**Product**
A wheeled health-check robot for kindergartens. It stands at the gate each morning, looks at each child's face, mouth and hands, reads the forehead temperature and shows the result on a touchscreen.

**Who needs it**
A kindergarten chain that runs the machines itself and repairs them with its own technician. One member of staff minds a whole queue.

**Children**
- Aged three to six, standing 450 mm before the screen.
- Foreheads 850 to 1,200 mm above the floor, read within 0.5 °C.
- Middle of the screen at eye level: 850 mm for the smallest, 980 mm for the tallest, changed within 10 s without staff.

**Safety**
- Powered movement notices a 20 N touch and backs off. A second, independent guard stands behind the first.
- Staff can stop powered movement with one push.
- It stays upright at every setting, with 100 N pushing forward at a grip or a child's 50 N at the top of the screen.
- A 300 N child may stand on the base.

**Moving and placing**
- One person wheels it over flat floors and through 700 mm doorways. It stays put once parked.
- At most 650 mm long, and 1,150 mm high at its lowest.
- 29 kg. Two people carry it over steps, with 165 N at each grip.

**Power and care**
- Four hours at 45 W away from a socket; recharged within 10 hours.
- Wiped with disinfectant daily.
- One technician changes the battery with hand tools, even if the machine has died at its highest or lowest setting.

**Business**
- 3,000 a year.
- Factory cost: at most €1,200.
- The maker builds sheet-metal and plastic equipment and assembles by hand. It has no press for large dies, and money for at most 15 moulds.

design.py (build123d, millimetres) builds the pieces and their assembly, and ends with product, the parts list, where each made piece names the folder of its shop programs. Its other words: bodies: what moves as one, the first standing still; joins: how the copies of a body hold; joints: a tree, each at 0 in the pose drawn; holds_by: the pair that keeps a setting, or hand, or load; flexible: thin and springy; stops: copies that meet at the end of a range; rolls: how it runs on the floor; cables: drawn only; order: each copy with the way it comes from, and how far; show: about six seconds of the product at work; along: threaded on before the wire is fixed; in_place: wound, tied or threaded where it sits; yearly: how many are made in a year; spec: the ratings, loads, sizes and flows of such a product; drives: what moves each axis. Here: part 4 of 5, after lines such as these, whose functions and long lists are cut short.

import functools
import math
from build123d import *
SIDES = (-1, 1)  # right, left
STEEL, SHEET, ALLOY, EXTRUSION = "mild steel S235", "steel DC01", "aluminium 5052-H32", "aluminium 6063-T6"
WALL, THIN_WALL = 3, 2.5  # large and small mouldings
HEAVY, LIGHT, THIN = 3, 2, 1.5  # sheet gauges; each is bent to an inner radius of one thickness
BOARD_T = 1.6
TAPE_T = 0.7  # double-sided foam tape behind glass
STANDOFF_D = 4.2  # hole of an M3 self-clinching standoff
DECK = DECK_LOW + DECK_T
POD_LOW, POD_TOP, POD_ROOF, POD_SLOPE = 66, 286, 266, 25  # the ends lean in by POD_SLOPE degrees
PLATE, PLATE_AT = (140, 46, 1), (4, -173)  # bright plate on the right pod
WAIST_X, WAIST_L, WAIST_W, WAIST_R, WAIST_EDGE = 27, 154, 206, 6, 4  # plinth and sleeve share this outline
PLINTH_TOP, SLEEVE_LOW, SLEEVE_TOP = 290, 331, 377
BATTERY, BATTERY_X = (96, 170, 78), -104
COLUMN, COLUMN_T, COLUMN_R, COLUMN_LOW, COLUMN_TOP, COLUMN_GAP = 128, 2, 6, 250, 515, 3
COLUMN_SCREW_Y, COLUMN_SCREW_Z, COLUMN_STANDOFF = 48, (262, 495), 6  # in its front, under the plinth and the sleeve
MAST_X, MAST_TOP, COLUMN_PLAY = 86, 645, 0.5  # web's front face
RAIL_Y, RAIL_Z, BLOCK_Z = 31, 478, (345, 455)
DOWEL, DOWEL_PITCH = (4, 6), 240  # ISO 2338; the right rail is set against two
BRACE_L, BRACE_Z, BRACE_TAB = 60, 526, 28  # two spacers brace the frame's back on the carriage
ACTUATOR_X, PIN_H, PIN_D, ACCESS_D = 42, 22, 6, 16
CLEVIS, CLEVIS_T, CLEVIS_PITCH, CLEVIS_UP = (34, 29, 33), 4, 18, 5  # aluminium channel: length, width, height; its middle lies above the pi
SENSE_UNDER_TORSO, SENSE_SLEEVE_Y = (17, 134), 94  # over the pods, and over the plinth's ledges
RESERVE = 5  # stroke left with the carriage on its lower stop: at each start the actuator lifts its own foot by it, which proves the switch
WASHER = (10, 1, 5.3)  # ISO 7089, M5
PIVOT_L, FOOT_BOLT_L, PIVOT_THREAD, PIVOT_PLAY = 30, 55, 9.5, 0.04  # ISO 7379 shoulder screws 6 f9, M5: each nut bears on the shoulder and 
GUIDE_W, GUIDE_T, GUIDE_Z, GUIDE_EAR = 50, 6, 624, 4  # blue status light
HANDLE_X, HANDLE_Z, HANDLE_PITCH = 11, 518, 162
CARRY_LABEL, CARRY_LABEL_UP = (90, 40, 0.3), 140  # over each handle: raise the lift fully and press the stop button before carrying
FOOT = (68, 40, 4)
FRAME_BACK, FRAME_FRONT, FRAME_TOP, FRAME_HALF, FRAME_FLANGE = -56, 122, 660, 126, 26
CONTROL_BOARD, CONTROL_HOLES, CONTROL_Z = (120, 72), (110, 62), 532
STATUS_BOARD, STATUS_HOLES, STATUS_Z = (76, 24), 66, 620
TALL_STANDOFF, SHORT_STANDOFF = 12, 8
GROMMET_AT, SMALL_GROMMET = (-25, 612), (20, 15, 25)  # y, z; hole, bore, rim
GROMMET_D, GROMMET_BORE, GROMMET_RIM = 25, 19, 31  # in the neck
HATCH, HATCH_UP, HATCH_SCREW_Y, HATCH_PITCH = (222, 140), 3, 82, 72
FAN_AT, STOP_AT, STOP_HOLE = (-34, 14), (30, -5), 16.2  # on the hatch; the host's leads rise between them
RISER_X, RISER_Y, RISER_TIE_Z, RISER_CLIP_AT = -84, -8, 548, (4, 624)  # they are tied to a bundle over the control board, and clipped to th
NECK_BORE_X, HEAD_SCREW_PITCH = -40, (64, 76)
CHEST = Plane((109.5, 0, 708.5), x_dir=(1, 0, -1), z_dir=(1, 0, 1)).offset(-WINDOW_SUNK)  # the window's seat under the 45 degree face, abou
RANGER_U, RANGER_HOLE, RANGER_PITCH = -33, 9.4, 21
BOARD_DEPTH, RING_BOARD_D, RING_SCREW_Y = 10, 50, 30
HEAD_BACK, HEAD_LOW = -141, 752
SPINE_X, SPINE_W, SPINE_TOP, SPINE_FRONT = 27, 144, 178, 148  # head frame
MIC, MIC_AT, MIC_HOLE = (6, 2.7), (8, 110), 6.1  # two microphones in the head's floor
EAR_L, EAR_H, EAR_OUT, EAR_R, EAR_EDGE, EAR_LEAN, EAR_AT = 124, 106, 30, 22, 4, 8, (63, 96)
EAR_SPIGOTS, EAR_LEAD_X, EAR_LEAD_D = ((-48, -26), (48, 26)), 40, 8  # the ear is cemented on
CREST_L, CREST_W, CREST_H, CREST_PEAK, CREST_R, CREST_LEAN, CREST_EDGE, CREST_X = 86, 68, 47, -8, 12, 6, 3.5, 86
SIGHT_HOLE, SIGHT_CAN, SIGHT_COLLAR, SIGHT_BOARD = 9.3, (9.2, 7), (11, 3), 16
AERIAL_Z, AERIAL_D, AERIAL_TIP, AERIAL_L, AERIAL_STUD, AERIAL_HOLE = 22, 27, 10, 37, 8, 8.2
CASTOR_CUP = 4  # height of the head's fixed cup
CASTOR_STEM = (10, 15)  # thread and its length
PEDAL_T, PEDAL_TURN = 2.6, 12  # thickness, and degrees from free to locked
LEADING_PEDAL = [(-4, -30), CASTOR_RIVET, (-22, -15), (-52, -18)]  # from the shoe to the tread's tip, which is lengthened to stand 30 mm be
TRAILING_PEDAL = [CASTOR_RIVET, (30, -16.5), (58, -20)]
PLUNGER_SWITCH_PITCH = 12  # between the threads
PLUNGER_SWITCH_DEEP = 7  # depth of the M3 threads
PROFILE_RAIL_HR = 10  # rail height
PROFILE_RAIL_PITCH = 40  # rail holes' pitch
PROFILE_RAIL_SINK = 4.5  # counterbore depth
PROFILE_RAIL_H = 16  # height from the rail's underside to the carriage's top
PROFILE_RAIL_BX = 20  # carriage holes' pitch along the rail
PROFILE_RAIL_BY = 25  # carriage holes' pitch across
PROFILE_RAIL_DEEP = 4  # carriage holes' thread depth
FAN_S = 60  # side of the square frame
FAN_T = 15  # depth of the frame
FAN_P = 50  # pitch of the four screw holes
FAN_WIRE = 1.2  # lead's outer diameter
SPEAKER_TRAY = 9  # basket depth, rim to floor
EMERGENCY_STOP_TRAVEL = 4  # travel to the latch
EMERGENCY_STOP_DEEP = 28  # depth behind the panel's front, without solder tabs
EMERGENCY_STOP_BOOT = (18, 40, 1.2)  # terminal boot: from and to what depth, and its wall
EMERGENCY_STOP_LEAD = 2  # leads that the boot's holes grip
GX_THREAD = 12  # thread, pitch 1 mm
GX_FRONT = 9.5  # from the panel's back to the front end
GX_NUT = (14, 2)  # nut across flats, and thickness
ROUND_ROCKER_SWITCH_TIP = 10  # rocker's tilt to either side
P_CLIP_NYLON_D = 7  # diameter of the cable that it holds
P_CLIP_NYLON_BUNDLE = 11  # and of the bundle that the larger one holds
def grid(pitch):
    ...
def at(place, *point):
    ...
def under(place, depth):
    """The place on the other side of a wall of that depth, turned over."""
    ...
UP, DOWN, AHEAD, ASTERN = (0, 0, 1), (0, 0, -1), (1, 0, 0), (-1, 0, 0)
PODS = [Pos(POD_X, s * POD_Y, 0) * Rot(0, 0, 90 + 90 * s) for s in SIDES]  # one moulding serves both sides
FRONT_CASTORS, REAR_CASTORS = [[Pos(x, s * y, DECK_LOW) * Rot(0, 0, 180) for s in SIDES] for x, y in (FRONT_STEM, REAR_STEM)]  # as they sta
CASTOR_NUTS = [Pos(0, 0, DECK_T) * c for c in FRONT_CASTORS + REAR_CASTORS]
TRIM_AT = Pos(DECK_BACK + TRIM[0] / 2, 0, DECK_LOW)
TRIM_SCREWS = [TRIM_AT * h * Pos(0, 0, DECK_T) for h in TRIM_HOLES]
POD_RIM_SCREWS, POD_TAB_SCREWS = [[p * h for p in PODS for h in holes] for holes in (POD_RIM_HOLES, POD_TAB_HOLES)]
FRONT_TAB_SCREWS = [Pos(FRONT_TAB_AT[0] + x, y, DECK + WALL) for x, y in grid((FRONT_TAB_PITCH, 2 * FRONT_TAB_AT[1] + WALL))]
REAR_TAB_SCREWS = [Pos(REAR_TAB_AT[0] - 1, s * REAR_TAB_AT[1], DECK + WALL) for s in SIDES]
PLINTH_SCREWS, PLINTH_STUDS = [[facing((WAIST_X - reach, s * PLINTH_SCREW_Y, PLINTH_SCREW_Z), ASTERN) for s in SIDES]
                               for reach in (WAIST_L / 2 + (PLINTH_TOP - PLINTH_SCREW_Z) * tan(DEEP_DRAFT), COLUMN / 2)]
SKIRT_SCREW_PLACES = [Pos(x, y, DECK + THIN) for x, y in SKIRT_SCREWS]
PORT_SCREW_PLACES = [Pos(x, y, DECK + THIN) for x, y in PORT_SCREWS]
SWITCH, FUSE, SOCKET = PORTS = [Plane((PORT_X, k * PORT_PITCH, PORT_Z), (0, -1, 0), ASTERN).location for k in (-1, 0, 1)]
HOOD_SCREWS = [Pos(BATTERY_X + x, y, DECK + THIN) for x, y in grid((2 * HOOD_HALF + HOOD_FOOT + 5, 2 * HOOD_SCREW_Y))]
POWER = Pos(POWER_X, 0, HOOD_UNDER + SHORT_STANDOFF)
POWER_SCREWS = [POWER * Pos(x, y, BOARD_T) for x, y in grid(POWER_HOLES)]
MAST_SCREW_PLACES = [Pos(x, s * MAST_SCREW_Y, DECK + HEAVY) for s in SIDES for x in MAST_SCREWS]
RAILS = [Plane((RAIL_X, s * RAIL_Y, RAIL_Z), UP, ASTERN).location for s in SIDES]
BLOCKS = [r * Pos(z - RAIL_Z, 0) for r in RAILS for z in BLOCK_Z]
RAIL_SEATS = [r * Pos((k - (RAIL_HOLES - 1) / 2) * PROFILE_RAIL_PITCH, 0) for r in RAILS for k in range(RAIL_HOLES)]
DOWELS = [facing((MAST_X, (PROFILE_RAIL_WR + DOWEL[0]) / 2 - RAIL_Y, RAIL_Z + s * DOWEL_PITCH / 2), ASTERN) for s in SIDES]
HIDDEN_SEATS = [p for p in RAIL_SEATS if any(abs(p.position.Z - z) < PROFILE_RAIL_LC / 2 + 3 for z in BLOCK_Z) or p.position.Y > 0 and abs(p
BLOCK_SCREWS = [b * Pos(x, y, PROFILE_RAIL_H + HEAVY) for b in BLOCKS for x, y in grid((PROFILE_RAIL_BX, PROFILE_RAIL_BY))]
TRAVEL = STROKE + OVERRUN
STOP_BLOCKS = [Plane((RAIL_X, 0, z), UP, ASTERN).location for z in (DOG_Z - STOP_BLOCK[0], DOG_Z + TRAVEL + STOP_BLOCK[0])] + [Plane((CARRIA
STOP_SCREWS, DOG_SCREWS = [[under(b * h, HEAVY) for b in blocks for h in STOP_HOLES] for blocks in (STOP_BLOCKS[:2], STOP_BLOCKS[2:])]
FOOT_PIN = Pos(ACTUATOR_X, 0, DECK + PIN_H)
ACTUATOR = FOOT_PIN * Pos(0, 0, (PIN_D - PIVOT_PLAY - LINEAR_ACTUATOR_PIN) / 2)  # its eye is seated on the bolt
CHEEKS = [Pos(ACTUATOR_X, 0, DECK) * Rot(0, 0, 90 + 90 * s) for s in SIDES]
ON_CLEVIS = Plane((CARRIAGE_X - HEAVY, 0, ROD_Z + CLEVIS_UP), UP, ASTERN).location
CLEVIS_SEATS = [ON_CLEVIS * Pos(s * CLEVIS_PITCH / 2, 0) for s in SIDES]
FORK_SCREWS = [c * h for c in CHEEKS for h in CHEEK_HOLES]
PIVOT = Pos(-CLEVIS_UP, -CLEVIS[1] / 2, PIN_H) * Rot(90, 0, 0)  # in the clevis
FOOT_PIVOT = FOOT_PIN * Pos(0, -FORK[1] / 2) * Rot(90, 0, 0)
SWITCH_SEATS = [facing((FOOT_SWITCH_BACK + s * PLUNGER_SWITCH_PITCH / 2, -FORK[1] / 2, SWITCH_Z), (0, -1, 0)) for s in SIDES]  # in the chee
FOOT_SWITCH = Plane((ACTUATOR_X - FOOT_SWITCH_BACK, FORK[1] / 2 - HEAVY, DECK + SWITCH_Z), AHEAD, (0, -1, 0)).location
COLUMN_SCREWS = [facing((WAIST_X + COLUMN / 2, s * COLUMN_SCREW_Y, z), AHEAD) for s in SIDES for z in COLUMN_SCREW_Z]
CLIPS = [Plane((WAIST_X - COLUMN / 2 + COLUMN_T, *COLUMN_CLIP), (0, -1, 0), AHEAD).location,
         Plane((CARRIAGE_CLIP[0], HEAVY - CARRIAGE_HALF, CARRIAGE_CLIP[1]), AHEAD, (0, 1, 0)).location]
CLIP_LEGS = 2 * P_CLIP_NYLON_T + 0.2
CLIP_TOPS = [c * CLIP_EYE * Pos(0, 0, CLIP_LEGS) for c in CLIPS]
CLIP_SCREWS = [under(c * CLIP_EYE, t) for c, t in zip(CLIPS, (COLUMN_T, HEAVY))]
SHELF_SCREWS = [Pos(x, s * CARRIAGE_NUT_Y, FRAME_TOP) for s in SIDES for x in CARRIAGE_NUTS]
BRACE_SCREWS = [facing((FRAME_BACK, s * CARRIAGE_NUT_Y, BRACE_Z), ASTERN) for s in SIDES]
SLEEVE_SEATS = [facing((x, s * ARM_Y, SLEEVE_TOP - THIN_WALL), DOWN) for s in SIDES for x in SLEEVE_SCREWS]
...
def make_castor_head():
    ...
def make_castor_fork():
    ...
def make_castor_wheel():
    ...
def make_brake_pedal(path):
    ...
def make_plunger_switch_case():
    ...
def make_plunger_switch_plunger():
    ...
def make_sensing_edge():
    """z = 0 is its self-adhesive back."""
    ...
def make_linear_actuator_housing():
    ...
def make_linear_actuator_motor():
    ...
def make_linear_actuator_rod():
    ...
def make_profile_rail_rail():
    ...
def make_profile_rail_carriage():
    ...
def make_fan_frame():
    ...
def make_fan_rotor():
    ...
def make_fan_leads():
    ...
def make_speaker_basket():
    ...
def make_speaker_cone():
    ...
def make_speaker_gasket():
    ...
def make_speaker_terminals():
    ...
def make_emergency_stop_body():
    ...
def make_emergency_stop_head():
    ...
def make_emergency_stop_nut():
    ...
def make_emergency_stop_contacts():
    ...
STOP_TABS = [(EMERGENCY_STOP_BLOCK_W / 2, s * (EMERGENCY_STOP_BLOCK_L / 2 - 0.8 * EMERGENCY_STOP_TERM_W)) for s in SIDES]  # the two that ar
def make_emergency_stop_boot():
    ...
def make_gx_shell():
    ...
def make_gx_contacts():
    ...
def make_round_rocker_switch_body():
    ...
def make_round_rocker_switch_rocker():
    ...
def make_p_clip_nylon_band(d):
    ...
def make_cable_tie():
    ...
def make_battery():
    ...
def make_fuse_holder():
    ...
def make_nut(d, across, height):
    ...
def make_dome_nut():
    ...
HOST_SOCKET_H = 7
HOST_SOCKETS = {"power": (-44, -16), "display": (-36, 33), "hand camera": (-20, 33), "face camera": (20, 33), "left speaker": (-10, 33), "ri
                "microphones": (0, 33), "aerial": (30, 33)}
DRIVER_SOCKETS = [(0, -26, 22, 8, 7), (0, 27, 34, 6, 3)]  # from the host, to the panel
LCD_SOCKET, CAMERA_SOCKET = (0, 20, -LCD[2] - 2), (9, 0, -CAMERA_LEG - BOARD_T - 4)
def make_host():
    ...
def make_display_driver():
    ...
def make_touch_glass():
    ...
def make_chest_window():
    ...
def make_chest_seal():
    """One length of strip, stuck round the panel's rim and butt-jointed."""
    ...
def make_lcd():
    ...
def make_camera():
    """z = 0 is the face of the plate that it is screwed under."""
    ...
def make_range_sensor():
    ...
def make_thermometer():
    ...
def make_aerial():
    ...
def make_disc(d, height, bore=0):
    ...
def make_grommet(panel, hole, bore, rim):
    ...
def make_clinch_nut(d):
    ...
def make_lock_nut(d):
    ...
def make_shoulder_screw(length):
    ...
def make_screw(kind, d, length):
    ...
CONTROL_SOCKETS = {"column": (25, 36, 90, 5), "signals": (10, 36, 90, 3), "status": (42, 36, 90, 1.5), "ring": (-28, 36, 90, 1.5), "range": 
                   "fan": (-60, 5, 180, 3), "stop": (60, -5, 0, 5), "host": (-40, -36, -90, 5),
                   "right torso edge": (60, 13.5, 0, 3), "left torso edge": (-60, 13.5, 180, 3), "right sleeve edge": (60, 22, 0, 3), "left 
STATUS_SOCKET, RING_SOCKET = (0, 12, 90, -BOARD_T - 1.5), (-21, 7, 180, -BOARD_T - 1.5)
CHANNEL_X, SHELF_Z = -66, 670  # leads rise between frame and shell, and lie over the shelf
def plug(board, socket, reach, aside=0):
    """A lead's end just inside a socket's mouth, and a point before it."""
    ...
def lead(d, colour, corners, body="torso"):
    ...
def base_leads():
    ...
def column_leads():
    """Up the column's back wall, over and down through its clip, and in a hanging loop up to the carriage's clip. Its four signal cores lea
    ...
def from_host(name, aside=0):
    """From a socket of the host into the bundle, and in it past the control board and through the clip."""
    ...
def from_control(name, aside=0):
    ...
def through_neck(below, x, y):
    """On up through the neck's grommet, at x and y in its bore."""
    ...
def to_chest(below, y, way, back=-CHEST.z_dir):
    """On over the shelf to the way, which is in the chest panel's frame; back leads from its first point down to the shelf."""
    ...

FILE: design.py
def torso_leads():
    hand, face = at(CAMERAS[0], *CAMERA_SOCKET), at(CAMERAS[1], CAMERA_SOCKET[0] + 2, -3, CAMERA_SOCKET[2] + 2)  # the face camera's plug goes in from the side
    ring = [plug(Pos(0, 0, -BOARD_DEPTH - BOARD_T), RING_SOCKET, 7.5, 0.6 * s) for s in SIDES]
    host = at(HOST, *HOST_SOCKETS["power"], BOARD_T + HOST_SOCKET_H)
    supply = plug(CONTROL, CONTROL_SOCKETS["host"], 4)
    fan, fan_plug = [at(FAN, 0, -FAN_S / 2 - k, FAN_WIRE) for k in (12, 20)], plug(CONTROL, CONTROL_SOCKETS["fan"], 14)
    tabs = [[at(STOP, x, y, -depth) for depth in (EMERGENCY_STOP_DEEP + 3, EMERGENCY_STOP_BOOT[1] + 6)] for x, y in STOP_TABS]
    stop = [plug(CONTROL, CONTROL_SOCKETS["stop"], 9 + s, 2 * s) for s in SIDES]
    hang = CONTROL_Z - 50  # the stop button's leads hang so low that the hatch can be set down
    low = FRAME_TOP + 4
    status, lamp = plug(STATUS, STATUS_SOCKET, low - STATUS_Z - STATUS_SOCKET[1]), from_control("status")
    return [lead(4, "black", [*supply, (host.X - 26, host.Y + 4, supply[1].Z - 18), (host.X - 26, host.Y, host.Z), host]),
            lead(2, "black", [*fan, (fan[1].X + 14, fan_plug[1].Y, fan[1].Z - 10), *fan_plug[::-1]]),
            *[lead(EMERGENCY_STOP_LEAD, "red", [*tab, (tab[1].X, tab[1].Y, hang), (plugged[1].X - 4, plugged[1].Y, hang), *plugged[::-1]]) for tab, plugged in zip(tabs, stop)],
            lead(2, "black", [*status, (MAST_X, -STATUS_HOLES / 3, low), (NECK_BORE_X, -STATUS_HOLES / 3, SHELF_Z), (*lamp[-1][:2], SHELF_Z), *lamp[::-1]]),  # over the shelf, clear of the mast
            lead(3.5, "black", to_chest(from_host("hand camera"), 22, [hand])),
            lead(3.5, "black", to_chest(from_host("face camera"), -14, [face], Plane(CHEST.location * CAMERAS[1]).x_dir)),
            *[lead(1, colour, to_chest(from_control("ring", 0.6 * s), 28 - 0.6 * s, plugged[::-1])) for s, colour, plugged in zip(SIDES, ("black", "red"), ring)],
            lead(2.5, "grey", to_chest(from_control("range"), 2, [(RANGER_U, 0, -BOARD_DEPTH - BOARD_T - 4)]))]


def edge_leads():
    """Up from each sensing edge, round the frame's flange, and up its back beside the boards."""
    leads = []
    for name, holes, level, reach in (("torso", TORSO_EDGE_HOLES, SLEEVE_TOP + 21, 8), ("sleeve", SLEEVE_EDGE_HOLES, SLEEVE_TOP + 15, 10.5)):
        for s, side, hole in zip(SIDES, ("right", "left"), holes):
            mouth, before = plug(CONTROL, CONTROL_SOCKETS[f"{side} {name} edge"], reach)
            start, y = hole.position, s * SENSE_UNDER_TORSO[1]
            outward = [(WAIST_X, y, level)] * (name == "sleeve")
            leads.append(lead(2, "black", [start, (start.X, start.Y, level), *outward, (CHANNEL_X + 3, y, level), (CHANNEL_X + 3, before.Y, level),
                                           (CHANNEL_X + 3, before.Y, before.Z - 20), before, mouth]))
    return leads


def head_leads():
    roof = EAR_OUT - THIN_WALL - SPEAKER_TRAY - 2.3
    video, flat = [at(HEAD * DRIVER, x, y + math.copysign(width / 2, y), BOARD_T + high / 2) for x, y, _, width, high in DRIVER_SOCKETS]
    display, low, over = through_neck(from_host("display"), -5, 0), at(HEAD * SPINE_GROMMET).Z, at(HEAD, SPINE_X, 0, SPINE_TOP + 8)
    leads = [lead(5, "black", [*display[:-1], (display[-1][0], 0, low), (video.X, 0, low), video]),
             lead(0.5, "white", [flat, (flat.X, 0, over.Z), over + Vector(20, 0, 0), at(HEAD * SCREEN, *LCD_SOCKET[:2], -40), at(HEAD * SCREEN, *LCD_SOCKET)])]
    for s, ear, mic, name in zip(SIDES, EARS, MICS, ("right speaker", "left speaker")):
        for k, colour in zip(SIDES, ("black", "red")):
            voice = [at(HEAD * ear, *p) for p in ((EAR_LEAD_X, k, -30), (EAR_LEAD_X, k, roof), (20, 3 * k, roof))]
            leads += [lead(1.4, colour, [*through_neck(from_host(name, 0.7 * k), 0.8 * k, 6 * s), *voice]),
                      lead(1, colour, [*through_neck(from_host("microphones", 0.5 * k + 2.4 * s), 5 + 0.6 * k, 4 * s), at(HEAD * mic, k, 0, -30), at(HEAD * mic, k, 0, -MIC[1])])]
    aerial = [at(HEAD * CREST * AERIAL, 0, 0, -AERIAL_STUD - k) for k in (9, 0)]
    for d, below, y, last in ((1.8, from_host("aerial"), -2, aerial), (2.5, from_control("thermometer"), 2, [at(HEAD * CREST * SIGHT, 0, -6, -BOARD_T - 1.5)])):
        leads.append(lead(d, "black", [*through_neck(below, 1, y), (NECK_BORE_X, 12 * y, HEAD_LOW + 120), last[0] - Vector(0, 0, 40), *last]))
    return leads


# ================================================================ places of units, screws and nuts
IN_CHEST, ON_CREST = CHEST.location, HEAD * CREST
FEET = [h * Pos(0, s * HANDLE_PITCH / 2) for h in HANDLES for s in SIDES]
SPEAKERS = [HEAD * e * Pos(0, 0, EAR_OUT - THIN_WALL) * Rot(0, 0, 90) for e in EARS]
HATCH_SCREWS = [HATCH_FACE * Pos(x, y) for x, y in HATCH_HOLES]
FAN_SCREWS = [HATCH_FACE * Pos(FAN_AT[0] + x, FAN_AT[1] + y) for x, y in grid((FAN_P, FAN_P))]
# Machine screws come with a locking patch, which their standard names leave out
SCREWS = {  # kind, thread, length, places
    "Cover screw": ("ISO7380", 4, 10, FRONT_TAB_SCREWS + REAR_TAB_SCREWS),
    "Plinth screw": ("ISO7380", 3, 8, PLINTH_SCREWS),
    "Pod screw": ("ISO7380", 4, 10, POD_TAB_SCREWS),
    "Rim screw": ("ISO7380", 3, 10, POD_RIM_SCREWS),
    "Counterweight screw": ("ISO7380", 6, 16, TRIM_SCREWS),
    "Skirt screw": ("ISO7380", 4, 8, SKIRT_SCREW_PLACES),
    "Port screw": ("ISO7380", 4, 8, PORT_SCREW_PLACES),
    "Hood screw": ("ISO7380", 4, 8, HOOD_SCREWS),
    "Power board screw": ("ISO7045", 3, 6, POWER_SCREWS),
    "Mast screw": ("ISO4762", 6, 10, MAST_SCREW_PLACES),
    "Rail screw": ("ISO4762", 3, 10, [p * Pos(0, 0, PROFILE_RAIL_HR - PROFILE_RAIL_SINK) for p in RAIL_SEATS]),
    "Block screw": ("ISO4762", 3, 6, BLOCK_SCREWS),
    "Stop screw": ("ISO7380", 4, 12, STOP_SCREWS),
    "Dog screw": ("ISO7380", 4, 12, DOG_SCREWS),
    "Fork screw": ("ISO7380", 5, 10, FORK_SCREWS),
    "Switch screw": ("ISO7045", 3, 8, [CHEEKS[1] * p for p in SWITCH_SEATS]),
    "Clevis screw": ("ISO7380", 5, 10, [p * Pos(0, 0, CLEVIS_T) for p in CLEVIS_SEATS]),
    "Column screw": ("ISO7380", 3, 8, COLUMN_SCREWS),
    "Clip screw": ("ISO7380", 4, 12, CLIP_SCREWS),
    "Riser screw": ("ISO7380", 4, 10, RISER_SCREWS),
    "Shelf screw": ("ISO7380", 5, 10, SHELF_SCREWS),
    "Brace screw": ("ISO4762", 5, 70, BRACE_SCREWS),
    "Sleeve screw": ("ISO7380", 4, 8, SLEEVE_SEATS),
    "Board screw": ("ISO7045", 3, 6, BACK_SCREWS),
    "Status board screw": ("ISO7380", 3, 6, STATUS_SCREWS),
    "Handle screw": ("ISO4762", 6, 20, [under(h * Pos(x, y), WALL + HEAVY) for h in HANDLES for x, y in HANDLE_HOLES]),
    "Side screw": ("ISO7380", 5, 10, SIDE_SCREWS),
    "Seam screw": ("ISO7380", 4, 8, LEFT_SEAM + RIGHT_SEAM),
    "Stay screw": ("ISO7380", 4, 8, STAY_SCREWS),
    "Hatch screw": ("ISO7380", 4, 8, HATCH_SCREWS),
    "Fan screw": ("ISO7380", 4, 25, FAN_SCREWS),
    "Neck foot screw": ("ISO7380", 5, 10, NECK_FOOT_SCREWS),
    "Post screw": ("ISO7380", 5, 8, POST_SCREW_PLACES),
    "Mount screw": ("ISO7380", 4, 8, MOUNT_SCREW_PLACES),
    "Panel screw": ("TAPPING", 2.9, 9.5, [IN_CHEST * p * Pos(0, 0, LIGHT) for p in MOUNT_SEATS]),
    "Sensor screw": ("TAPPING", 2.9, 9.5, [IN_CHEST * p * Pos(0, 0, BOARD_T) for p in BOARD_SEATS]),
    "Camera screw": ("ISO7045", 2, 8, CAMERA_SCREWS),
    "Neck screw": ("ISO7380", 5, 12, NECK_SCREWS),
    "Crest screw": ("TAPPING", 2.9, 13, [HEAD * under(p, WALL) for p in CREST_SEATS]),
    "Driver screw": ("ISO7045", 3, 6, [HEAD * p for p in DRIVER_SCREWS]),
    "Lid screw": ("ISO7380", 4, 8, [HEAD * p for p in LID_SEATS]),
}


def behind(screw, depth):
    return [under(p, depth) for p in SCREWS[screw][3]]


def below(screw, length, grip=BOARD_T):
    return [p * Pos(0, 0, -grip - length) for p in SCREWS[screw][3]]


NUTS = {  # self-clinching: thread, places, the sheet that each is pressed into
    "Carriage nut": (5, behind("Clevis screw", CLEVIS_T + HEAVY) + behind("Shelf screw", 2 * HEAVY) + behind("Brace screw", BRACE_L + 2 * HEAVY), ["Carriage-1"]),
    "Frame nut M5": (5, behind("Side screw", 2 * HEAVY) + behind("Neck foot screw", LIGHT + HEAVY), ["Torso frame-1"]),
    "Frame nut M4": (4, behind("Sleeve screw", THIN_WALL + HEAVY) + behind("Stay screw", LIGHT + HEAVY) + behind("Mount screw", LIGHT + HEAVY)
                     + behind("Riser screw", CLIP_LEGS + HEAVY), ["Torso frame-1"]),
    "Stay nut": (4, behind("Hatch screw", 2 * LIGHT), ["Hatch stay-2", "Hatch stay-1"]),
    "Strap nut": (4, [under(strap * hole, WALL + LIGHT) for strap in STRAPS for hole in STRAP_HOLES], [f"Seam strap-{n + 1}" for n in range(len(STRAPS))]),
    "Post nut": (5, behind("Post screw", 2 * LIGHT), ["Neck foot-1"]),
    "Neck nut": (5, behind("Neck screw", 2 * LIGHT + WALL + THIN_WALL), ["Head frame-1"]),
    "Lid nut": (4, behind("Lid screw", THIN_WALL + LIGHT), ["Head frame-1"]),
}
STANDOFFS = {  # self-clinching: length, places, sheet
    "Power board standoff": (SHORT_STANDOFF, below("Power board screw", SHORT_STANDOFF), ["Battery hood-1"]),
    "Column standoff": (COLUMN_STANDOFF, below("Column screw", COLUMN_STANDOFF, COLUMN_T), ["Mast-1"]),
    "Plinth standoff": (TALL_STANDOFF, [p * Pos(0, 0, -COLUMN_T) for p in PLINTH_STUDS], ["Column-1"]),
    "Board standoff": (TALL_STANDOFF, below("Board screw", TALL_STANDOFF), ["Torso frame-1"]),
    "Status board standoff": (SHORT_STANDOFF, below("Status board screw", SHORT_STANDOFF), ["Torso frame-1"]),
    "Driver standoff": (SHORT_STANDOFF, below("Driver screw", SHORT_STANDOFF), ["Head frame-1"]),
}


def screws(name):
    kind, d, length, places = SCREWS[name]
    return [p * make_screw(kind, d, length) for p in places]


def nuts(name):
    d, places, _ = NUTS[name]
    nut = make_clinch_nut(d)
    return [p * nut for p in places]


def standoffs(name):
    length, places, _ = STANDOFFS[name]
    standoff = make_disc(STANDOFF_D, length, 3)
    return [p * standoff for p in places]


def each(places, piece):
    return [p * piece for p in places]


if __name__ == "__main__":
    assembly = Compound(children=[
        make_chassis(),  # Chassis-1
        TRIM_AT * make_counterweight(),  # Counterweight-1
        *screws("Counterweight screw"),  # Counterweight screw
        *each(FRONT_CASTORS, make_castor_head()),  # Castor head
        *each(FRONT_CASTORS, make_castor_fork()),  # Castor fork
        *each(FRONT_CASTORS, make_castor_wheel()),  # Front wheel
        *each(FRONT_CASTORS, make_brake_pedal(LEADING_PEDAL)),  # Brake pedal
        *each(REAR_CASTORS, make_castor_head()),  # Rear castor head
        *each(REAR_CASTORS, make_castor_fork()),  # Rear castor fork
        *each(REAR_CASTORS, make_castor_wheel()),  # Rear wheel
        *each(REAR_CASTORS, make_brake_pedal(TRAILING_PEDAL)),  # Rear brake pedal
        *each(CASTOR_NUTS, make_dome_nut()),  # Castor nut
        *each(PODS, make_pod()),  # Pod
        Pos(*PLATE_AT, POD_TOP) * make_pod_plate(),  # Pod plate-1
        *screws("Pod screw"),  # Pod screw
        *screws("Rim screw"),  # Rim screw
        make_centre_cover(),  # Centre cover-1
        make_rear_cover(),  # Rear cover-1
        *screws("Cover screw"),  # Cover screw
        *screws("Plinth screw"),  # Plinth screw
        make_front_skirt(),  # Front skirt-1
        *screws("Skirt screw"),  # Skirt screw
        make_port_panel(),  # Port panel-1
        *screws("Port screw"),  # Port screw
        SWITCH * make_round_rocker_switch_body(),  # Main switch-1
        SWITCH * make_round_rocker_switch_rocker(),  # Switch rocker-1
        FUSE * make_fuse_holder(),  # Fuse holder-1
        under(FUSE, THIN) * make_nut(12, 15, 3),  # Fuse holder nut-1
        SOCKET * Pos(0, 0, -THIN) * make_gx_shell(),  # Charging socket-1
        SOCKET * Pos(0, 0, -THIN) * make_gx_contacts(),  # Socket contacts-1
        SOCKET * make_nut(GX_THREAD, *GX_NUT),  # Socket nut-1
        Pos(BATTERY_X, 0, DECK) * make_battery(),  # Battery-1
        Pos(BATTERY_X, 0, DECK + BATTERY[2]) * make_battery_pad(),  # Battery pad-1
        make_battery_hood(),  # Battery hood-1
        *screws("Hood screw"),  # Hood screw
        *standoffs("Power board standoff"),  # Power board standoff
        POWER * make_power_board(),  # Power board-1
        *screws("Power board screw"),  # Power board screw

        make_mast(),  # Mast-1
        *screws("Mast screw"),  # Mast screw
        *each(DOWELS, make_disc(*DOWEL)),  # Rail dowel
        *each(RAILS, make_profile_rail_rail()),  # Rail
        *each(BLOCKS, make_profile_rail_carriage()),  # Rail block
        *screws("Rail screw"),  # Rail screw
        *standoffs("Column standoff"),  # Column standoff
        *each(STOP_BLOCKS, make_stop_block()),  # Stop block
        *screws("Stop screw"),  # Stop screw
        make_carriage(),  # Carriage-1
        *nuts("Carriage nut"),  # Carriage nut
        *screws("Block screw"),  # Block screw
        *screws("Dog screw"),  # Dog screw
        *each(CHEEKS, make_fork_cheek()),  # Fork cheek
        *screws("Fork screw"),  # Fork screw
        FOOT_SWITCH * make_plunger_switch_case(),  # Foot switch-1
        FOOT_SWITCH * make_plunger_switch_plunger(),  # Foot switch plunger-1
        *screws("Switch screw"),  # Switch screw
        ON_CLEVIS * make_clevis(),  # Clevis-1
        *screws("Clevis screw"),  # Clevis screw
        ACTUATOR * make_linear_actuator_housing(),  # Actuator housing-1
        ACTUATOR * make_linear_actuator_motor(),  # Actuator motor-1
        FOOT_PIN * Pos(0, 0, RESERVE) * make_linear_actuator_rod(),  # Actuator rod-1
        FOOT_PIVOT * make_shoulder_screw(FOOT_BOLT_L),  # Foot bolt-1
        ON_CLEVIS * PIVOT * make_shoulder_screw(PIVOT_L),  # Pivot bolt-1
        under(FOOT_PIVOT, FOOT_BOLT_L) * make_disc(*WASHER),  # Foot washer-1
        *each([under(FOOT_PIVOT, FOOT_BOLT_L + WASHER[1]), under(ON_CLEVIS * PIVOT, PIVOT_L)], make_lock_nut(5)),  # Pivot nut
        make_column(),  # Column-1
        *screws("Column screw"),  # Column screw
        *standoffs("Plinth standoff"),  # Plinth standoff
        *each(CLIPS, make_p_clip_nylon_band(P_CLIP_NYLON_D)),  # Cable clip
        *screws("Clip screw"),  # Clip screw
        *each(CLIP_TOPS, make_lock_nut(4)),  # Clip nut

        make_torso_frame(),  # Torso frame-1
        *nuts("Frame nut M5"),  # Frame nut M5
        *nuts("Frame nut M4"),  # Frame nut M4
        FRAME_GROMMET * make_grommet(HEAVY, *SMALL_GROMMET),  # Frame grommet-1
        *screws("Shelf screw"),  # Shelf screw
        *each(behind("Brace screw", HEAVY), make_disc(10, BRACE_L, 5.3)),  # Brace spacer
        *screws("Brace screw"),  # Brace screw
        make_sleeve(),  # Sleeve-1
        *screws("Sleeve screw"),  # Sleeve screw
        *standoffs("Board standoff"),  # Board standoff
        CONTROL * make_control_board(),  # Control board-1
        HOST * make_host(),  # Host computer-1
        *screws("Board screw"),  # Board screw
        RISER_CLIP * make_p_clip_nylon_band(P_CLIP_NYLON_BUNDLE),  # Riser clip-1
        *screws("Riser screw"),  # Riser screw
        Pos(RISER_X, RISER_Y, RISER_TIE_Z) * make_cable_tie(),  # Riser tie-1
        *standoffs("Status board standoff"),  # Status board standoff
        STATUS * make_status_board(),  # Status board-1
        *screws("Status board screw"),  # Status board screw
        make_right_shell(),  # Right shell-1
        make_left_shell(),  # Left shell-1

        *each(TORSO_EDGES + SLEEVE_EDGES, make_sensing_edge()),  # Sensing edge
        *each(STRAPS, make_seam_strap()),  # Seam strap
        *nuts("Strap nut"),  # Strap nut
        *screws("Seam screw"),  # Seam screw
        *each(STRIPS, make_belly_strip()),  # Belly strip
        Pos(0, 0, GUIDE_Z - GUIDE_T / 2) * make_light_guide(),  # Light guide-1
        *each([h * Pos(0, 0, FOOT[2]) for h in HANDLES], make_handle()),  # Handle
        *each(FEET, make_handle_foot()),  # Handle foot
        *each([Pos(0, 0, CARRY_LABEL_UP) * h for h in HANDLES], make_carry_label()),  # Carry label
        *each(HANDLES, make_handle_bracket()),  # Handle bracket
        *screws("Handle screw"),  # Handle screw
        *screws("Side screw"),  # Side screw
        *each([Pos(0, s * HATCH_SCREW_Y) for s in SIDES], make_hatch_stay()),  # Hatch stay
        *nuts("Stay nut"),  # Stay nut
        *screws("Stay screw"),  # Stay screw
        HATCH_FACE * make_hatch(),  # Hatch-1
        *screws("Hatch screw"),  # Hatch screw
        FAN * make_fan_frame(),  # Fan frame-1
        FAN * make_fan_rotor(),  # Fan rotor-1
        FAN * make_fan_leads(),  # Fan leads-1
        *screws("Fan screw"),  # Fan screw
        *each(behind("Fan screw", LIGHT + FAN_T), make_lock_nut(4)),  # Fan nut
        STOP * make_emergency_stop_body(),  # Stop button body-1
        STOP * make_emergency_stop_head(),  # Stop button head-1
        STOP * make_emergency_stop_nut(),  # Stop button nut-1
        STOP * make_emergency_stop_contacts(),  # Stop button contacts-1
        STOP * make_emergency_stop_boot(),  # Stop button boot-1

        make_camera_mount(),  # Camera mount-1
        *screws("Mount screw"),  # Mount screw
        IN_CHEST * CAMERAS[0] * make_camera(),  # Camera-1
        IN_CHEST * CAMERAS[1] * make_camera(),  # Face camera-1
        *screws("Camera screw"),  # Camera screw
        IN_CHEST * make_chest_panel(),  # Chest panel-1
        *screws("Panel screw"),  # Panel screw
        IN_CHEST * make_window_tape(),  # Window tape-1
        IN_CHEST * Pos(0, 0, TAPE_T) * make_chest_window(),  # Chest window-1
        IN_CHEST * make_chest_seal(),  # Chest seal-1
        IN_CHEST * make_light_ring(),  # Light ring-1
        IN_CHEST * Pos(0, 0, -BOARD_DEPTH - BOARD_T) * make_ring_board(),  # Ring board-1
        IN_CHEST * Pos(RANGER_U, 0, -BOARD_DEPTH) * make_range_sensor(),  # Range sensor-1
        *screws("Sensor screw"),  # Sensor screw
        make_neck_foot(),  # Neck foot-1
        *screws("Neck foot screw"),  # Neck foot screw
        make_neck_post(),  # Neck post-1
        *nuts("Post nut"),  # Post nut
        *each([Pos(NECK_BORE_X, 0, POST_TOP), HEAD * SPINE_GROMMET], make_grommet(LIGHT, GROMMET_D, GROMMET_BORE, GROMMET_RIM)),  # Neck grommet
        *screws("Post screw"),  # Post screw
        make_neck_collar(),  # Neck collar-1

        HEAD * make_head_shell(),  # Head shell-1
        HEAD * make_head_frame(),  # Head frame-1
        *nuts("Lid nut"),  # Lid nut
        *nuts("Neck nut"),  # Neck nut
        *screws("Neck screw"),  # Neck screw
        *standoffs("Driver standoff"),  # Driver standoff
        HEAD * DRIVER * make_display_driver(),  # Display driver-1
        *screws("Driver screw"),  # Driver screw
        HEAD * make_head_lid(),  # Head lid-1
        *screws("Lid screw"),  # Lid screw
        HEAD * SCREEN * Pos(0, 0, -TAPE_T) * make_screen_tape(),  # Screen tape-1
        HEAD * SCREEN * make_touch_glass(),  # Touch glass-1
        HEAD * SCREEN * make_lcd(),  # Display panel-1
        *each([HEAD * m * Pos(0, 0, -MIC[1]) for m in MICS], make_disc(*MIC)),  # Microphone
        *each([HEAD * e for e in EARS], make_ear()),  # Ear
        *each(SPEAKERS, make_speaker_basket()),  # Speaker basket
        *each(SPEAKERS, make_speaker_cone()),  # Speaker cone
        *each(SPEAKERS, make_speaker_gasket()),  # Speaker gasket
        *each(SPEAKERS, make_speaker_terminals()),  # Speaker terminals
        ON_CREST * make_crest(),  # Crest-1
        *screws("Crest screw"),  # Crest screw
        ON_CREST * EYE * make_sensor_bezel(),  # Sensor bezel-1
        ON_CREST * SIGHT * make_thermometer(),  # Thermometer-1
        ON_CREST * AERIAL * make_aerial(),  # Aerial-1
        ON_CREST * under(AERIAL, THIN_WALL) * make_nut(AERIAL_STUD, 13, 4),  # Aerial nut-1
    ])


# ================================================================ product
def made(name, material, finish, **more):
    return {name: {"folder": name.lower().replace(" ", "_"), "material": material, "finish": finish, **more}}


def unit(bought, *parts):
    """The pieces of something that is sold as one: name, material, finish, grams, and what else the shop must know."""
    return {name: {"bought": bought, "material": material, "finish": finish, "grams": grams, **(more[0] if more else {})} for name, material, finish, grams, *more in parts}


def thread(male, d, pitch, start, end, x=0, y=0):
    return {"male": male, "d": d, "pitch": pitch, "from": [x, y, start], "to": [x, y, end]}


def shoulder_screw(name, length, grams):
    return unit(f"shoulder screw ISO 7379, 6 x {length}, M5", (name, "alloy steel", "blackened steel", grams, {"threads": [thread(True, 5, 0.8, -length, -length - PIVOT_THREAD)]}))


def castor(pedal, head, fork, wheel, brake):
    return unit(f"swivel castor, 50 x 18 rubber, 70 high, stem M10 x 15, wheel brake with {pedal} pedal, 40 kg",
                (head, "zinc steel", "zinc steel", 37, {"threads": [thread(True, CASTOR_STEM[0], 1.5, 0, CASTOR_STEM[1])]}), (fork, "zinc steel", "black lacquer", 54),
                (wheel, "rubber", "black rubber", 32), (brake, "zinc steel", "black lacquer", 24))


COUNTS = {name: len(row[3]) for name, row in SCREWS.items()} | {name: len(row[1]) for name, row in (NUTS | STANDOFFS).items()}


def copies(name, *numbers):
    return [f"{name}-{n}" for n in numbers or range(1, COUNTS.get(name, 1) + 1)]


def way(place, sign=1):
    return list((at(place, 0, 0, sign) - place.position).normalized())


def put(names, source=None, travel=0):
    return {"put": names.split(", "), **({"from": list(source), "travel": travel} if source else {})}


def group(name, *steps):
    return {"group": name, "steps": list(steps)}


def fit(name, *numbers, **more):
    """Screws, clinch nuts or standoffs go in along their own axes, all that come from one side in one step."""
    if name in SCREWS:
        places, sign, travel = SCREWS[name][3], 1, SCREWS[name][2] + 2
    else:
        places, sign, travel = (NUTS[name][1], 1, 3) if name in NUTS else (STANDOFFS[name][1], -1, STANDOFFS[name][0] + 2)
    steps = {}
    for n in numbers or range(1, len(places) + 1):
        source = way(places[n - 1], sign)
        steps.setdefault(tuple(round(c, 3) + 0 for c in source), {"put": [], "from": source, "travel": travel, **more})["put"].append(f"{name}-{n}")
    return list(steps.values())


def hinge(name, on, place, point, axis, **more):
    return {"name": name, "type": "hinge", "on": on, "moves": name, "at": list(at(place, *point)), "axis": list(at(place, *axis) - place.position), **more}


def rail_screws(side, hidden, **more):
    return fit("Rail screw", *[n for n, p in enumerate(RAIL_SEATS, 1) if p.position.Y * side > 0 and (p in HIDDEN_SEATS) == hidden], **more)


def strap(n):
    return [group(f"strap {n}", put(f"Seam strap-{n}"), *fit("Strap nut", 2 * n - 1, 2 * n)), put(f"@strap {n}", (0, -1, 0), 30), *fit("Seam screw", n)]


def shell(n, side, *trim):
    source = (0, SIDES[n - 1], 0)
    return [group(f"{side} side", put(f"{side.title()} shell-1"), put(f"Sensing edge-{n}", DOWN, 10), put(f"Carry label-{n}", source, 10), *trim,
                  put(f"Handle foot-{2 * n - 1}, Handle foot-{2 * n}", source, 10), put(f"Handle-{n}", source, 10),
                  put(f"Handle bracket-{n}", (0, -source[1], 0), 150), *fit("Handle screw", *range(4 * n - 3, 4 * n + 1))),
            put(f"@{side} side", source, 200)]


def ear(n):
    place = HEAD * EARS[n - 1]
    return [group(f"ear {n}", put(f"Ear-{n}"), put(", ".join(f"Speaker {part}-{n}" for part in ("basket", "cone", "gasket", "terminals")), way(place, -1), 40)),
            put(f"@ear {n}", way(place), 20)]


WHITE, YELLOW, BLACK, GREY = "#f2f2f0 plastic", "#f2b705 plastic", "#1b1b1d plastic", "#c9cacb paint"
SIDE_NAMES = ("right", "left")
CASTOR_PARTS = {"front": ("Castor head", "Castor fork", "Front wheel", "Brake pedal"), "rear": ("Rear castor head", "Rear castor fork", "Rear wheel", "Rear brake pedal")}
CORNERS = [(f"{side} {end}", [f"{part}-{n}" for part in CASTOR_PARTS[end]], place, pressed)  # name, copies, place, and the way that the pedal turns
           for end, places, pressed in (("front", FRONT_CASTORS, -1), ("rear", REAR_CASTORS, 1)) for n, (side, place) in enumerate(zip(SIDE_NAMES, places), 1)]
CARRIED = [c for name in ("Carriage", "Carriage nut", "Block screw", "Dog screw", "Clevis", "Clevis screw") for c in copies(name)] + copies("Rail block", 1, 2, 3, 4) \
    + ["Stop block-3", "Cable clip-2", "Clip screw-2", "Clip nut-2"]
LIFTED = ["Actuator rod", "Torso frame", "Frame nut M5", "Frame nut M4", "Frame grommet",
          "Shelf screw", "Brace screw", "Sleeve", "Sleeve screw", "Board standoff", "Control board", "Host computer", "Board screw", "Status board standoff", "Status board", "Status board screw",
          "Right shell", "Left shell", "Strap nut", "Seam screw", "Light guide", "Handle screw", "Side screw", "Stay nut", "Stay screw", "Hatch", "Hatch screw", "Fan frame", "Fan leads", "Fan screw",
          "Stop button body", "Stop button nut", "Stop button contacts", "Stop button boot", "Riser clip", "Riser screw", "Riser tie", "Window tape", "Chest window", "Chest seal",
          "Camera mount", "Mount screw", "Camera", "Face camera", "Camera screw", "Chest panel", "Panel screw", "Light ring",
          "Ring board", "Range sensor", "Sensor screw", "Neck foot", "Neck foot screw", "Neck post", "Post nut", "Post screw", "Neck collar", "Head shell", "Head frame", "Lid nut", "Neck nut",
          "Neck screw", "Driver standoff", "Display driver", "Driver screw", "Head lid", "Lid screw", "Screen tape", "Touch glass", "Display panel", "Crest", "Crest screw", "Sensor bezel",
          "Thermometer", "Aerial", "Aerial nut"]
LIFTED_PAIRS = ["Carry label", "Brace spacer", "Neck grommet", "Handle", "Handle bracket", "Hatch stay", "Microphone", "Ear", "Speaker basket", "Speaker cone", "Speaker gasket", "Speaker terminals"]

product = {
    "name": "Kindergarten morning health-check robot",
    "yearly": 3000,
    "pieces": {
        **made("Chassis", STEEL, "black paint"), **made("Pod", "ABS", YELLOW), **made("Pod plate", "stainless steel 304", "stainless steel"), **made("Centre cover", "ABS", BLACK),
        **made("Counterweight", STEEL, "black paint"), **made("Rear cover", "ABS", BLACK), **made("Seam strap", ALLOY, "aluminium"), **made("Neck foot", SHEET, "zinc steel"),
        **made("Front skirt", SHEET, "black paint"), **made("Port panel", SHEET, "black paint"), **made("Battery hood", SHEET, "zinc steel"), **made("Battery pad", "foam", "black"),
        **made("Mast", STEEL, "zinc steel"), **made("Carriage", STEEL, "zinc steel"), **made("Clevis", EXTRUSION, "aluminium"), **made("Column", EXTRUSION, "black anodised"),
        **made("Fork cheek", STEEL, "zinc steel"), **made("Stop block", EXTRUSION, "aluminium"),
        **made("Sleeve", "ABS", BLACK), **made("Torso frame", ALLOY, "aluminium"), **made("Right shell", "ABS", WHITE), **made("Left shell", "ABS", WHITE),
        **made("Belly strip", "acrylic", "#8f9698 plastic"), **made("Light guide", "acrylic", "#6fb4f5 plastic"), **made("Handle", EXTRUSION, GREY), **made("Handle foot", ALLOY, GREY),
        **made("Handle bracket", ALLOY, "aluminium"), **made("Hatch stay", ALLOY, "aluminium"), **made("Hatch", ALLOY, "#f2f2f0 paint"), **made("Neck post", SHEET, "zinc steel"),
        **made("Neck collar", "ABS", BLACK), **made("Chest panel", "ABS", BLACK), **made("Light ring", "PC", "#b9bcc0 plastic"), **made("Camera mount", ALLOY, "black anodised"),
        **made("Head shell", "ABS", WHITE), **made("Head lid", "ABS", WHITE), **made("Head frame", ALLOY, "aluminium"), **made("Screen tape", "foam", "black"), **made("Ear", "ABS", YELLOW),
        **made("Window tape", "foam", "black"), **made("Crest", "ABS", YELLOW), **made("Sensor bezel", "aluminium 6061-T6", "black anodised"),
        **made("Power board", "FR4", "green"), **made("Control board", "FR4", "green"), **made("Status board", "FR4", "green"), **made("Ring board", "FR4", "white"),
        **castor("leading", *CASTOR_PARTS["front"]), **castor("trailing", *CASTOR_PARTS["rear"]),
        **unit("plunger switch, 8 mm travel, closes at 2 mm, 3 N, gold contacts, 0.1 A 30 V",
               ("Foot switch", "pbt", "black plastic", 6, {"threads": [thread(False, 3, 0.5, 0, PLUNGER_SWITCH_DEEP, s * PLUNGER_SWITCH_PITCH / 2) for s in SIDES]}),
               ("Foot switch plunger", "pom", "white plastic", 0.4)),
        **unit("miniature sensing edge 8 x 8, 140 long, self-adhesive, 15 N, 8k2 end resistor, two-core lead", ("Sensing edge", "rubber", "black rubber", 8)),
        **unit("electric linear actuator 12 V, 500 N, 20 mm/s, stroke 155, with end switches and a 10k position potentiometer", ("Actuator housing", "aluminium and zinc", "aluminium", 500),
               ("Actuator motor", "steel", "black paint", 273),
               ("Actuator rod", "stainless steel", "chrome", 338)),
        **unit("profile rail and carriage miniature 15, standard, 320 long, 4.61 kN", ("Rail", "bearing steel", "ground steel", 339),
               ("Rail block", "bearing steel", "ground steel", 59,
                {"threads": [thread(False, 3, 0.5, PROFILE_RAIL_H, PROFILE_RAIL_H - PROFILE_RAIL_DEEP, x, y) for x, y in grid((PROFILE_RAIL_BX, PROFILE_RAIL_BY))]})),
        **unit("LiFePO4 battery pack 12.8 V 20 Ah with protection board, balancer and a thermistor that stops the charge", ("Battery", "cells in shrink sleeve", "blue plastic", 2200)),
        **unit("round rocker switch, hole 20, on-off, 10 A 250 V", ("Main switch", "pa6", "black plastic", 4.1), ("Switch rocker", "pc", "black plastic", 1.6)),
        **unit("panel fuse holder M12 with a 5 x 20 fuse, 10 A", ("Fuse holder", "pa6", "black plastic", 5, {"threads": [thread(True, 12, 1, 0, -10)]}),
               ("Fuse holder nut", "pa6", "black plastic", 0.3, {"threads": [thread(False, 12, 1, 0, 3)]})),
        **unit("keyed circular panel socket GX12-2, 125 V 5 A", ("Charging socket", "zinc, nickel-plated", "nickel", 5.2, {"threads": [thread(True, GX_THREAD, 1, 0, GX_FRONT)]}),
               ("Socket contacts", "bakelite and brass", "black plastic", 0.8), ("Socket nut", "brass, nickel-plated", "nickel", 1, {"threads": [thread(False, GX_THREAD, 1, 0, GX_NUT[1])]})),
        **unit("emergency stop button 16 mm, 30 mm head, twist release, 1 NC, with terminal boot", ("Stop button body", "pa6", "black plastic", 5, {"threads": [thread(True, 16, 1, -9.5, -0.5)]}),
               ("Stop button head", "pa6", "red plastic", 6), ("Stop button nut", "pa6", "grey plastic", 1.5, {"threads": [thread(False, 16, 1, -5.9, -2)]}),
               ("Stop button contacts", "pa6", "grey plastic", 5), ("Stop button boot", "silicone", "black rubber", 2.8)),
        **unit("axial fan 60 x 60 x 15, 12 V, 28 m3/h", ("Fan frame", "pbt, glass-filled", "black plastic", 24.4), ("Fan rotor", "pbt, glass-filled", "dark grey plastic", 16.8),
               ("Fan leads", "copper wire in pvc", "red and black plastic", 0.17)),
        **unit("small loudspeaker 57 x 17, 4 ohm, 1 W", ("Speaker basket", "zinc steel", "zinc steel", 48.9), ("Speaker cone", "paper", "black", 0.65, {"flexible": True}),
               ("Speaker gasket", "grey board", "grey", 0.5), ("Speaker terminals", "epoxy board with solder pads", "green", 0.13)),
        **unit("10.1 inch display 1280 x 800 with bonded touch glass, 4 W", ("Touch glass", "glass", "#101214 plastic", 125), ("Display panel", "glass and steel", "steel", 230)),
        **unit("cover glass 108 x 80 x 1.1, chemically toughened, anti-reflective, edges ground", ("Chest window", "glass", "clear", 24)),
        **unit("closed-cell EPDM sponge strip 2.5 x 3, self-adhesive", ("Chest seal", "foam", "black", 0.8)),
        **unit("printed polyester label 90 x 40, self-adhesive", ("Carry label", "polyester", YELLOW, 1.5)),
        **unit("Android single-board computer 12 V 15 W with heat sink, Wi-Fi and amplifier", ("Host computer", "FR4 and aluminium", "green", 110)),
        **unit("display driver board 12 V 2 W, HDMI and USB touch to LVDS", ("Display driver", "FR4", "green", 30)),
        **unit("USB board camera 32 x 32, 1080p, M12 lens of 120 degrees, 5 V 1 W", ("Camera", "FR4 and glass", "black plastic", 14)),
        **unit("USB board camera 32 x 32, 3264 x 2448, M12 lens of 80 degrees, 5 V 1 W", ("Face camera", "FR4 and glass", "black plastic", 14)),  # long side upright; 0.2 mm a pixel on a face
        **unit("time-of-flight range sensor module 3.3 V, I2C", ("Range sensor", "FR4", "#77797d plastic", 2)),
        **unit("infrared thermometer module 3.3 V, I2C, 32 x 32 thermopile array, 33 degree field, 0.3 C", ("Thermometer", "FR4 and steel", "black plastic", 4)),
        **unit("electret microphone 6 x 2.7, -42 dB", ("Microphone", "aluminium", "black", 0.25)),
        **unit("Wi-Fi stub aerial 2.4 and 5 GHz, M8 stud", ("Aerial", "ABS", "black plastic", 14, {"threads": [thread(True, AERIAL_STUD, 1.25, 0, -AERIAL_STUD)]})),
        **shoulder_screw("Pivot bolt", PIVOT_L, 10.5), **shoulder_screw("Foot bolt", FOOT_BOLT_L, 16),
        **unit("aluminium spacer 10 x 5.3 x 60", ("Brace spacer", "aluminium", "aluminium", 9)),
        **unit("nylon P-clip 7 mm, 10 wide, M4, black", ("Cable clip", "pa6", "black plastic", 0.7, {"flexible": True})),
        **unit("nylon P-clip 11 mm, 10 wide, M4, black", ("Riser clip", "pa6", "black plastic", 0.9, {"flexible": True})),
        **unit("nylon cable tie 3.6 x 140, black", ("Riser tie", "pa6", "black plastic", 0.3, {"flexible": True})),
        **unit("rubber grommet for a 20 mm hole, 20 x 15, 3 mm panel", ("Frame grommet", "rubber", "black rubber", 2.2, {"flexible": True})),
        **unit("rubber grommet for a 25 mm hole, 25 x 19, 2 mm panel", ("Neck grommet", "rubber", "black rubber", 3, {"flexible": True})),
        "Castor nut": {"bought": f"DIN1587 M{CASTOR_STEM[0]}"}, "Pivot nut": {"bought": "ISO7040 M5"}, "Clip nut": {"bought": "ISO10511 M4"}, "Fan nut": {"bought": "ISO10511 M4"},
        "Foot washer": {"bought": "ISO7089 M5"}, "Aerial nut": {"bought": f"ISO4035 M{AERIAL_STUD}"}, "Rail dowel": {"bought": f"ISO2338 {DOWEL[0]}x{DOWEL[1]}"},
        **{name: {"bought": f"{kind} {'' if kind == 'TAPPING' else 'M'}{d}x{length}"} for name, (kind, d, length, _) in SCREWS.items()},
        **{name: {"bought": f"CLINCH M{d}"} for name, (d, _, _) in NUTS.items()},
        **{name: {"bought": f"STANDOFF M3x{length}"} for name, (length, _, _) in STANDOFFS.items()},
    },
    "bodies": {
        "base": ["Chassis-1"],
        "torso": CARRIED + [c for name in LIFTED for c in copies(name)] + [c for name in LIFTED_PAIRS for c in copies(name, 1, 2)] + copies("Belly strip", 1, 2, 3)
        + [c for name in ("Handle foot", "Fan nut", "Seam strap", "Sensing edge") for c in copies(name, 1, 2, 3, 4)] + ["Pivot bolt-1", "Pivot nut-2"],
        **{f"{corner} {body}": [copy] for corner, parts, _, _ in CORNERS for body, copy in zip(("swivel", "wheel", "brake"), parts[1:])},
        "fan": ["Fan rotor-1"], "stop button": ["Stop button head-1"], "main switch": ["Switch rocker-1"],
    },
    "joins": [[f"{name}-{n + 1}", sheets[n * len(sheets) // len(places)], "press"] for name, (_, places, sheets) in (NUTS | STANDOFFS).items() for n in range(len(places))]
    + [[dowel, "Mast-1", "press"] for dowel in copies("Rail dowel", 1, 2)]
    + [[*pair.split(", "), "glue"] for pair in (
        "Pod plate-1, Pod-1", "Belly strip-1, Right shell-1", "Belly strip-2, Right shell-1", "Belly strip-3, Left shell-1", "Light guide-1, Right shell-1", "Battery pad-1, Battery-1",
        "Screen tape-1, Head shell-1", "Touch glass-1, Screen tape-1", "Microphone-1, Head shell-1", "Microphone-2, Head shell-1", "Speaker gasket-1, Ear-1", "Speaker gasket-2, Ear-2",
        "Ear-1, Head shell-1", "Ear-2, Head shell-1", "Sensor bezel-1, Crest-1", "Thermometer-1, Sensor bezel-1",
        "Sensing edge-1, Right shell-1", "Sensing edge-2, Left shell-1", "Sensing edge-3, Sleeve-1", "Sensing edge-4, Sleeve-1",
        "Carry label-1, Right shell-1", "Carry label-2, Left shell-1",
        "Window tape-1, Chest panel-1", "Chest window-1, Window tape-1", "Chest seal-1, Chest panel-1")]
    + [["Main switch-1", "Port panel-1", "snap"]],
    "joints": [
        # The motor gives the stroke. In the overrun, and when the torso is lifted by hand, the actuator's foot rises up to 30 mm in its slots; it is listed with the base
        {"name": "lift", "type": "slide", "on": "base", "moves": "torso", "at": [ACTUATOR_X, 0, RAIL_Z], "axis": list(UP), "range": [0, TRAVEL]},
        *[joint for corner, (_, fork, _, pedal), place, pressed in CORNERS for joint in (
            hinge(f"{corner} swivel", "base", place, (0, 0, -CASTOR_CUP), UP),
            hinge(f"{corner} wheel", f"{corner} swivel", place, AXLE.position, (0, -1, 0)),
            hinge(f"{corner} brake", f"{corner} swivel", place, RIVET.position, (0, pressed, 0), range=[0, PEDAL_TURN], holds_by=[pedal, fork]))],
        hinge("fan", "torso", FAN, (0, 0, FAN_T / 2), UP),
        hinge("main switch", "base", SWITCH, (0, 0, 0), ASTERN, range=[0, 2 * ROUND_ROCKER_SWITCH_TIP], holds_by=["Switch rocker-1", "Main switch-1"]),
        {"name": "stop button", "type": "slide", "on": "torso", "moves": "stop button", "at": list(STOP.position), "axis": way(STOP, -1), "range": [0, EMERGENCY_STOP_TRAVEL],
         "holds_by": ["Stop button head-1", "Stop button body-1"]},
    ],
    "stops": [{"joint": "lift", "at": end, "between": ["Stop block-3", f"Stop block-{n}"]} for n, end in ((1, 0), (2, TRAVEL))],
    "drives": [{"joint": "lift", "by": ["Actuator housing-1", "Actuator rod-1"], "rated": 500, "peak": 500, "speed": 20, "brake": True}],  # no brake of its own: its screw locks itself
    "rolls": {"along": list(AHEAD), "wheels": [[f"{corner} wheel", parts[2]] for corner, parts, _, _ in CORNERS]},
    # Rails: 12.8 V, 10 A from the battery by way of fuse and main switch to the power board, and from its 5 A fuse up the column; 3.3 V, 0.1 A from the control board's step-down module;
    #   5 V, 1 A from the host's USB sockets.
    # The power board's plugs all differ. JST VH, 10 A: battery two-way, main switch three-way, column four-way. Molex Micro-Fit 3.0, 5 A, on 0.5 mm2: motor two-way, charger three-way.
    # Column cable: flexing grade, 7 mm; 2 x 1.0 mm2 for the supply (3.85 A at most), 2 x 0.5 mm2 for the motor, 4 x 0.14 mm2 for the signals.
    # Charging: the charge controller is the bought LiFePO4 charger outside, 3 A and then 14.6 V, with cut-off and lamp; only its keyed plug fits. It finds the pack through a resistor
    #   across the power board's diode, and charges through that diode and a resettable fuse.
    # Lift motor, 3 A at full force and held to 1.5 A: DRV8871 on the control board, fed through a 3 A fuse and then the stop button; two cores of the column cable, power board, motor lead.
    #   Its end switches are inside the actuator; its potentiometer gives the ATtiny1616 the height, by a three-core lead, the power board and three cores.
    # Foot switch: two leads, the power board and the eighth core. Open, or with a broken lead, it blocks the bridge's lowering input by a transistor, and the ATtiny1616 reverses the lift.
    #   If it doesn't open in the test at each start, the lift stays locked.
    # Sensing edges: a two-core lead and an analogue input of the ATtiny1616 each. It lowers only while all four read their 8k2 end resistors: a pressed edge, a short or a break reverses the lift.
    # Fan, 0.15 A; ring light, 0.18 A; status light, 0.02 A: a low-side MOSFET each on the control board, behind its 1.1 A fuse, and two cores. The fan is pulsed down to 12 V.
    #   The ring and a white screen light the mouth and eyes for the face camera.
    # Range sensor and thermometer: I2C of the ATtiny1616, a four-core lead each. Host with display, 10 to 15 V, 2 A: a 3 A fuse, and a four-core lead with the serial link.
    # Cameras: USB of the host. Display and touch, 0.5 A: one lead to the driver, a flat cable to the panel. Speakers, microphones and aerial: the host's own sockets.
    # The leads are drawn without their plugs, and most of them with all their cores as one
    "cables": [*base_leads(), *column_leads(), *torso_leads(), *edge_leads(), *head_leads()],
    "order": [
        put("Chassis-1"), put("Counterweight-1", DOWN, 20), *fit("Counterweight screw"),
        *[put(", ".join(parts), DOWN, 20) for _, parts, _, _ in CORNERS], put(", ".join(copies("Castor nut", 1, 2, 3, 4)), UP, 12),
        put("Fork cheek-1, Fork cheek-2", UP, 20), *fit("Fork screw"), put("Foot switch-1, Foot switch plunger-1", (0, -1, 0), 20), *fit("Switch screw"),
        group("mast", put("Mast-1"), *fit("Column standoff"), put("Rail dowel-1, Rail dowel-2", AHEAD, 10), put("Stop block-1, Stop block-2", ASTERN, 60), *fit("Stop screw"),
              put("Rail-1, Rail block-1, Rail block-2", ASTERN, 130), *rail_screws(-1, False), *rail_screws(-1, True, aside={block: [0, 0, PROFILE_RAIL_PITCH] for block in copies("Rail block", 1, 2)}),
              put("Rail-2, Rail block-3, Rail block-4", ASTERN, 130)),
        put("@mast", UP, 50), *fit("Mast screw"),
        group("carriage", put("Carriage-1"), *fit("Carriage nut"), put("Stop block-3", AHEAD, 20), *fit("Dog screw"), put("Clevis-1", ASTERN, 70), *fit("Clevis screw"),
              put("Cable clip-2", (0, 1, 0), 20), *fit("Clip screw", 2), put("Clip nut-2", (0, 1, 0), 10)),
        put("@carriage", ASTERN, 120), *fit("Block screw"),
        *rail_screws(1, False, travel=40), *rail_screws(1, True, travel=40, aside={copy: [0, 0, PROFILE_RAIL_PITCH] for copy in CARRIED}),
        put("Actuator housing-1, Actuator motor-1, Actuator rod-1", ASTERN, 120), put("Foot bolt-1", (0, -1, 0), 67), put("Pivot bolt-1", (0, -1, 0), 42),
        put("Foot washer-1", (0, 1, 0), 12), put("Pivot nut-1, Pivot nut-2", (0, 1, 0), 14),
        group("column", put("Column-1"), *fit("Plinth standoff"), put("Cable clip-1", AHEAD, 20), *fit("Clip screw", 1), put("Clip nut-1", AHEAD, 10)),
        put("@column", UP, 420), *fit("Column screw"),
        put("Battery-1", UP, 30), put("Battery pad-1", UP, 10),
        group("hood", put("Battery hood-1"), *fit("Power board standoff"), put("Power board-1", UP, 10), *fit("Power board screw")),
        put("@hood", UP, 90), *fit("Hood screw"),
        group("ports", put("Port panel-1"), put("Main switch-1, Switch rocker-1", ASTERN, 30), put("Fuse holder-1", ASTERN, 30), put("Fuse holder nut-1", AHEAD, 30),
              put("Charging socket-1, Socket contacts-1", AHEAD, 30), put("Socket nut-1", ASTERN, 20)),
        put("@ports", UP, 30), *fit("Port screw"), put("Front skirt-1", UP, 20), *fit("Skirt screw"),
        put("Centre cover-1", AHEAD, 180), *fit("Cover screw", 1, 2, 3, 4),
        group("right pod", put("Pod-1"), put("Pod plate-1", UP, 10)), put("@right pod", UP, 230), put("Pod-2", UP, 230), *fit("Pod screw"), *fit("Rim screw"),
        # With the lift at any height, four screws let the rear cover slide off the battery, the power board and its plugs; the pods and the front half then bare the actuator's foot.
        put("Rear cover-1", ASTERN, 260), *fit("Cover screw", 5, 6), *fit("Plinth screw"),
        group("frame", put("Torso frame-1"), *fit("Frame nut M5"), *fit("Frame nut M4", *range(1, 13)), {"put": ["Frame nut M4-13"], "path": [[20, 0, 0], [0, 0, -60], [180, 0, 0]]},
              *fit("Board standoff"), *fit("Status board standoff"), put("Frame grommet-1", ASTERN, 10),
              put("Sleeve-1", DOWN, 20), *fit("Sleeve screw"), put("Sensing edge-3, Sensing edge-4", DOWN, 10)),
        put("@frame", UP, 340), *fit("Shelf screw"), *[{"put": [f"Brace spacer-{n}"], "path": [[0, 0, 24], [0, 45 * s, 0], [200, 0, 0]]} for n, s in enumerate(SIDES, 1)], *fit("Brace screw"),
        put("Control board-1, Host computer-1", ASTERN, 20), *fit("Board screw"), put("Status board-1", AHEAD, 20), *fit("Status board screw"),
        *[step for n in (1, 2) for step in (group(f"stay {n}", put(f"Hatch stay-{n}"), *fit("Stay nut", 5 - 2 * n, 6 - 2 * n)), put(f"@stay {n}", ASTERN, 20))], *fit("Stay screw"),
        group("foot", put("Neck foot-1"), *fit("Post nut")), put("@foot", UP, 20), *fit("Neck foot screw"),
        group("crest", put("Crest-1"), put("Sensor bezel-1", way(ON_CREST * EYE), 20),
              {"put": ["Thermometer-1"], "path": [list(Vector(way(ON_CREST * SIGHT, -1)) * (SIGHT_CAN[1] + 1)), list(Vector(way(ON_CREST, -1)) * CREST_H)]},
              put("Aerial-1", way(ON_CREST * AERIAL), 15), put("Aerial nut-1", way(ON_CREST * AERIAL, -1), 10)),
        group("head frame", put("Head frame-1"), *fit("Lid nut"), *fit("Neck nut"), *fit("Driver standoff"), put("Neck grommet-2", way(HEAD * DRIVER), 10),
              put("Display driver-1", way(HEAD * DRIVER), 20), *fit("Driver screw")),
        group("neck", put("Neck post-1"), put("Neck grommet-1", UP, 10), put("Neck collar-1", UP, 60)),
        group("head", put("Head shell-1"), put("Microphone-1, Microphone-2", DOWN, 10), *ear(1), *ear(2), put("@crest", way(ON_CREST), 45), *fit("Crest screw"),
              put("@head frame", ASTERN, 160), put("@neck", DOWN, 20), *fit("Neck screw"), put("Head lid-1", way(HEAD * DRIVER), 40), *fit("Lid screw"),
              put("Screen tape-1", way(HEAD * SCREEN), 10), put("Touch glass-1, Display panel-1", way(HEAD * SCREEN), 20)),
        put("@head", UP, 120), *fit("Post screw"),
        group("cameras", put("Camera mount-1"), put("Camera-1", -CHEST.z_dir, 30), put("Face camera-1", way(IN_CHEST * CAMERAS[1], -1), 30), *fit("Camera screw")),
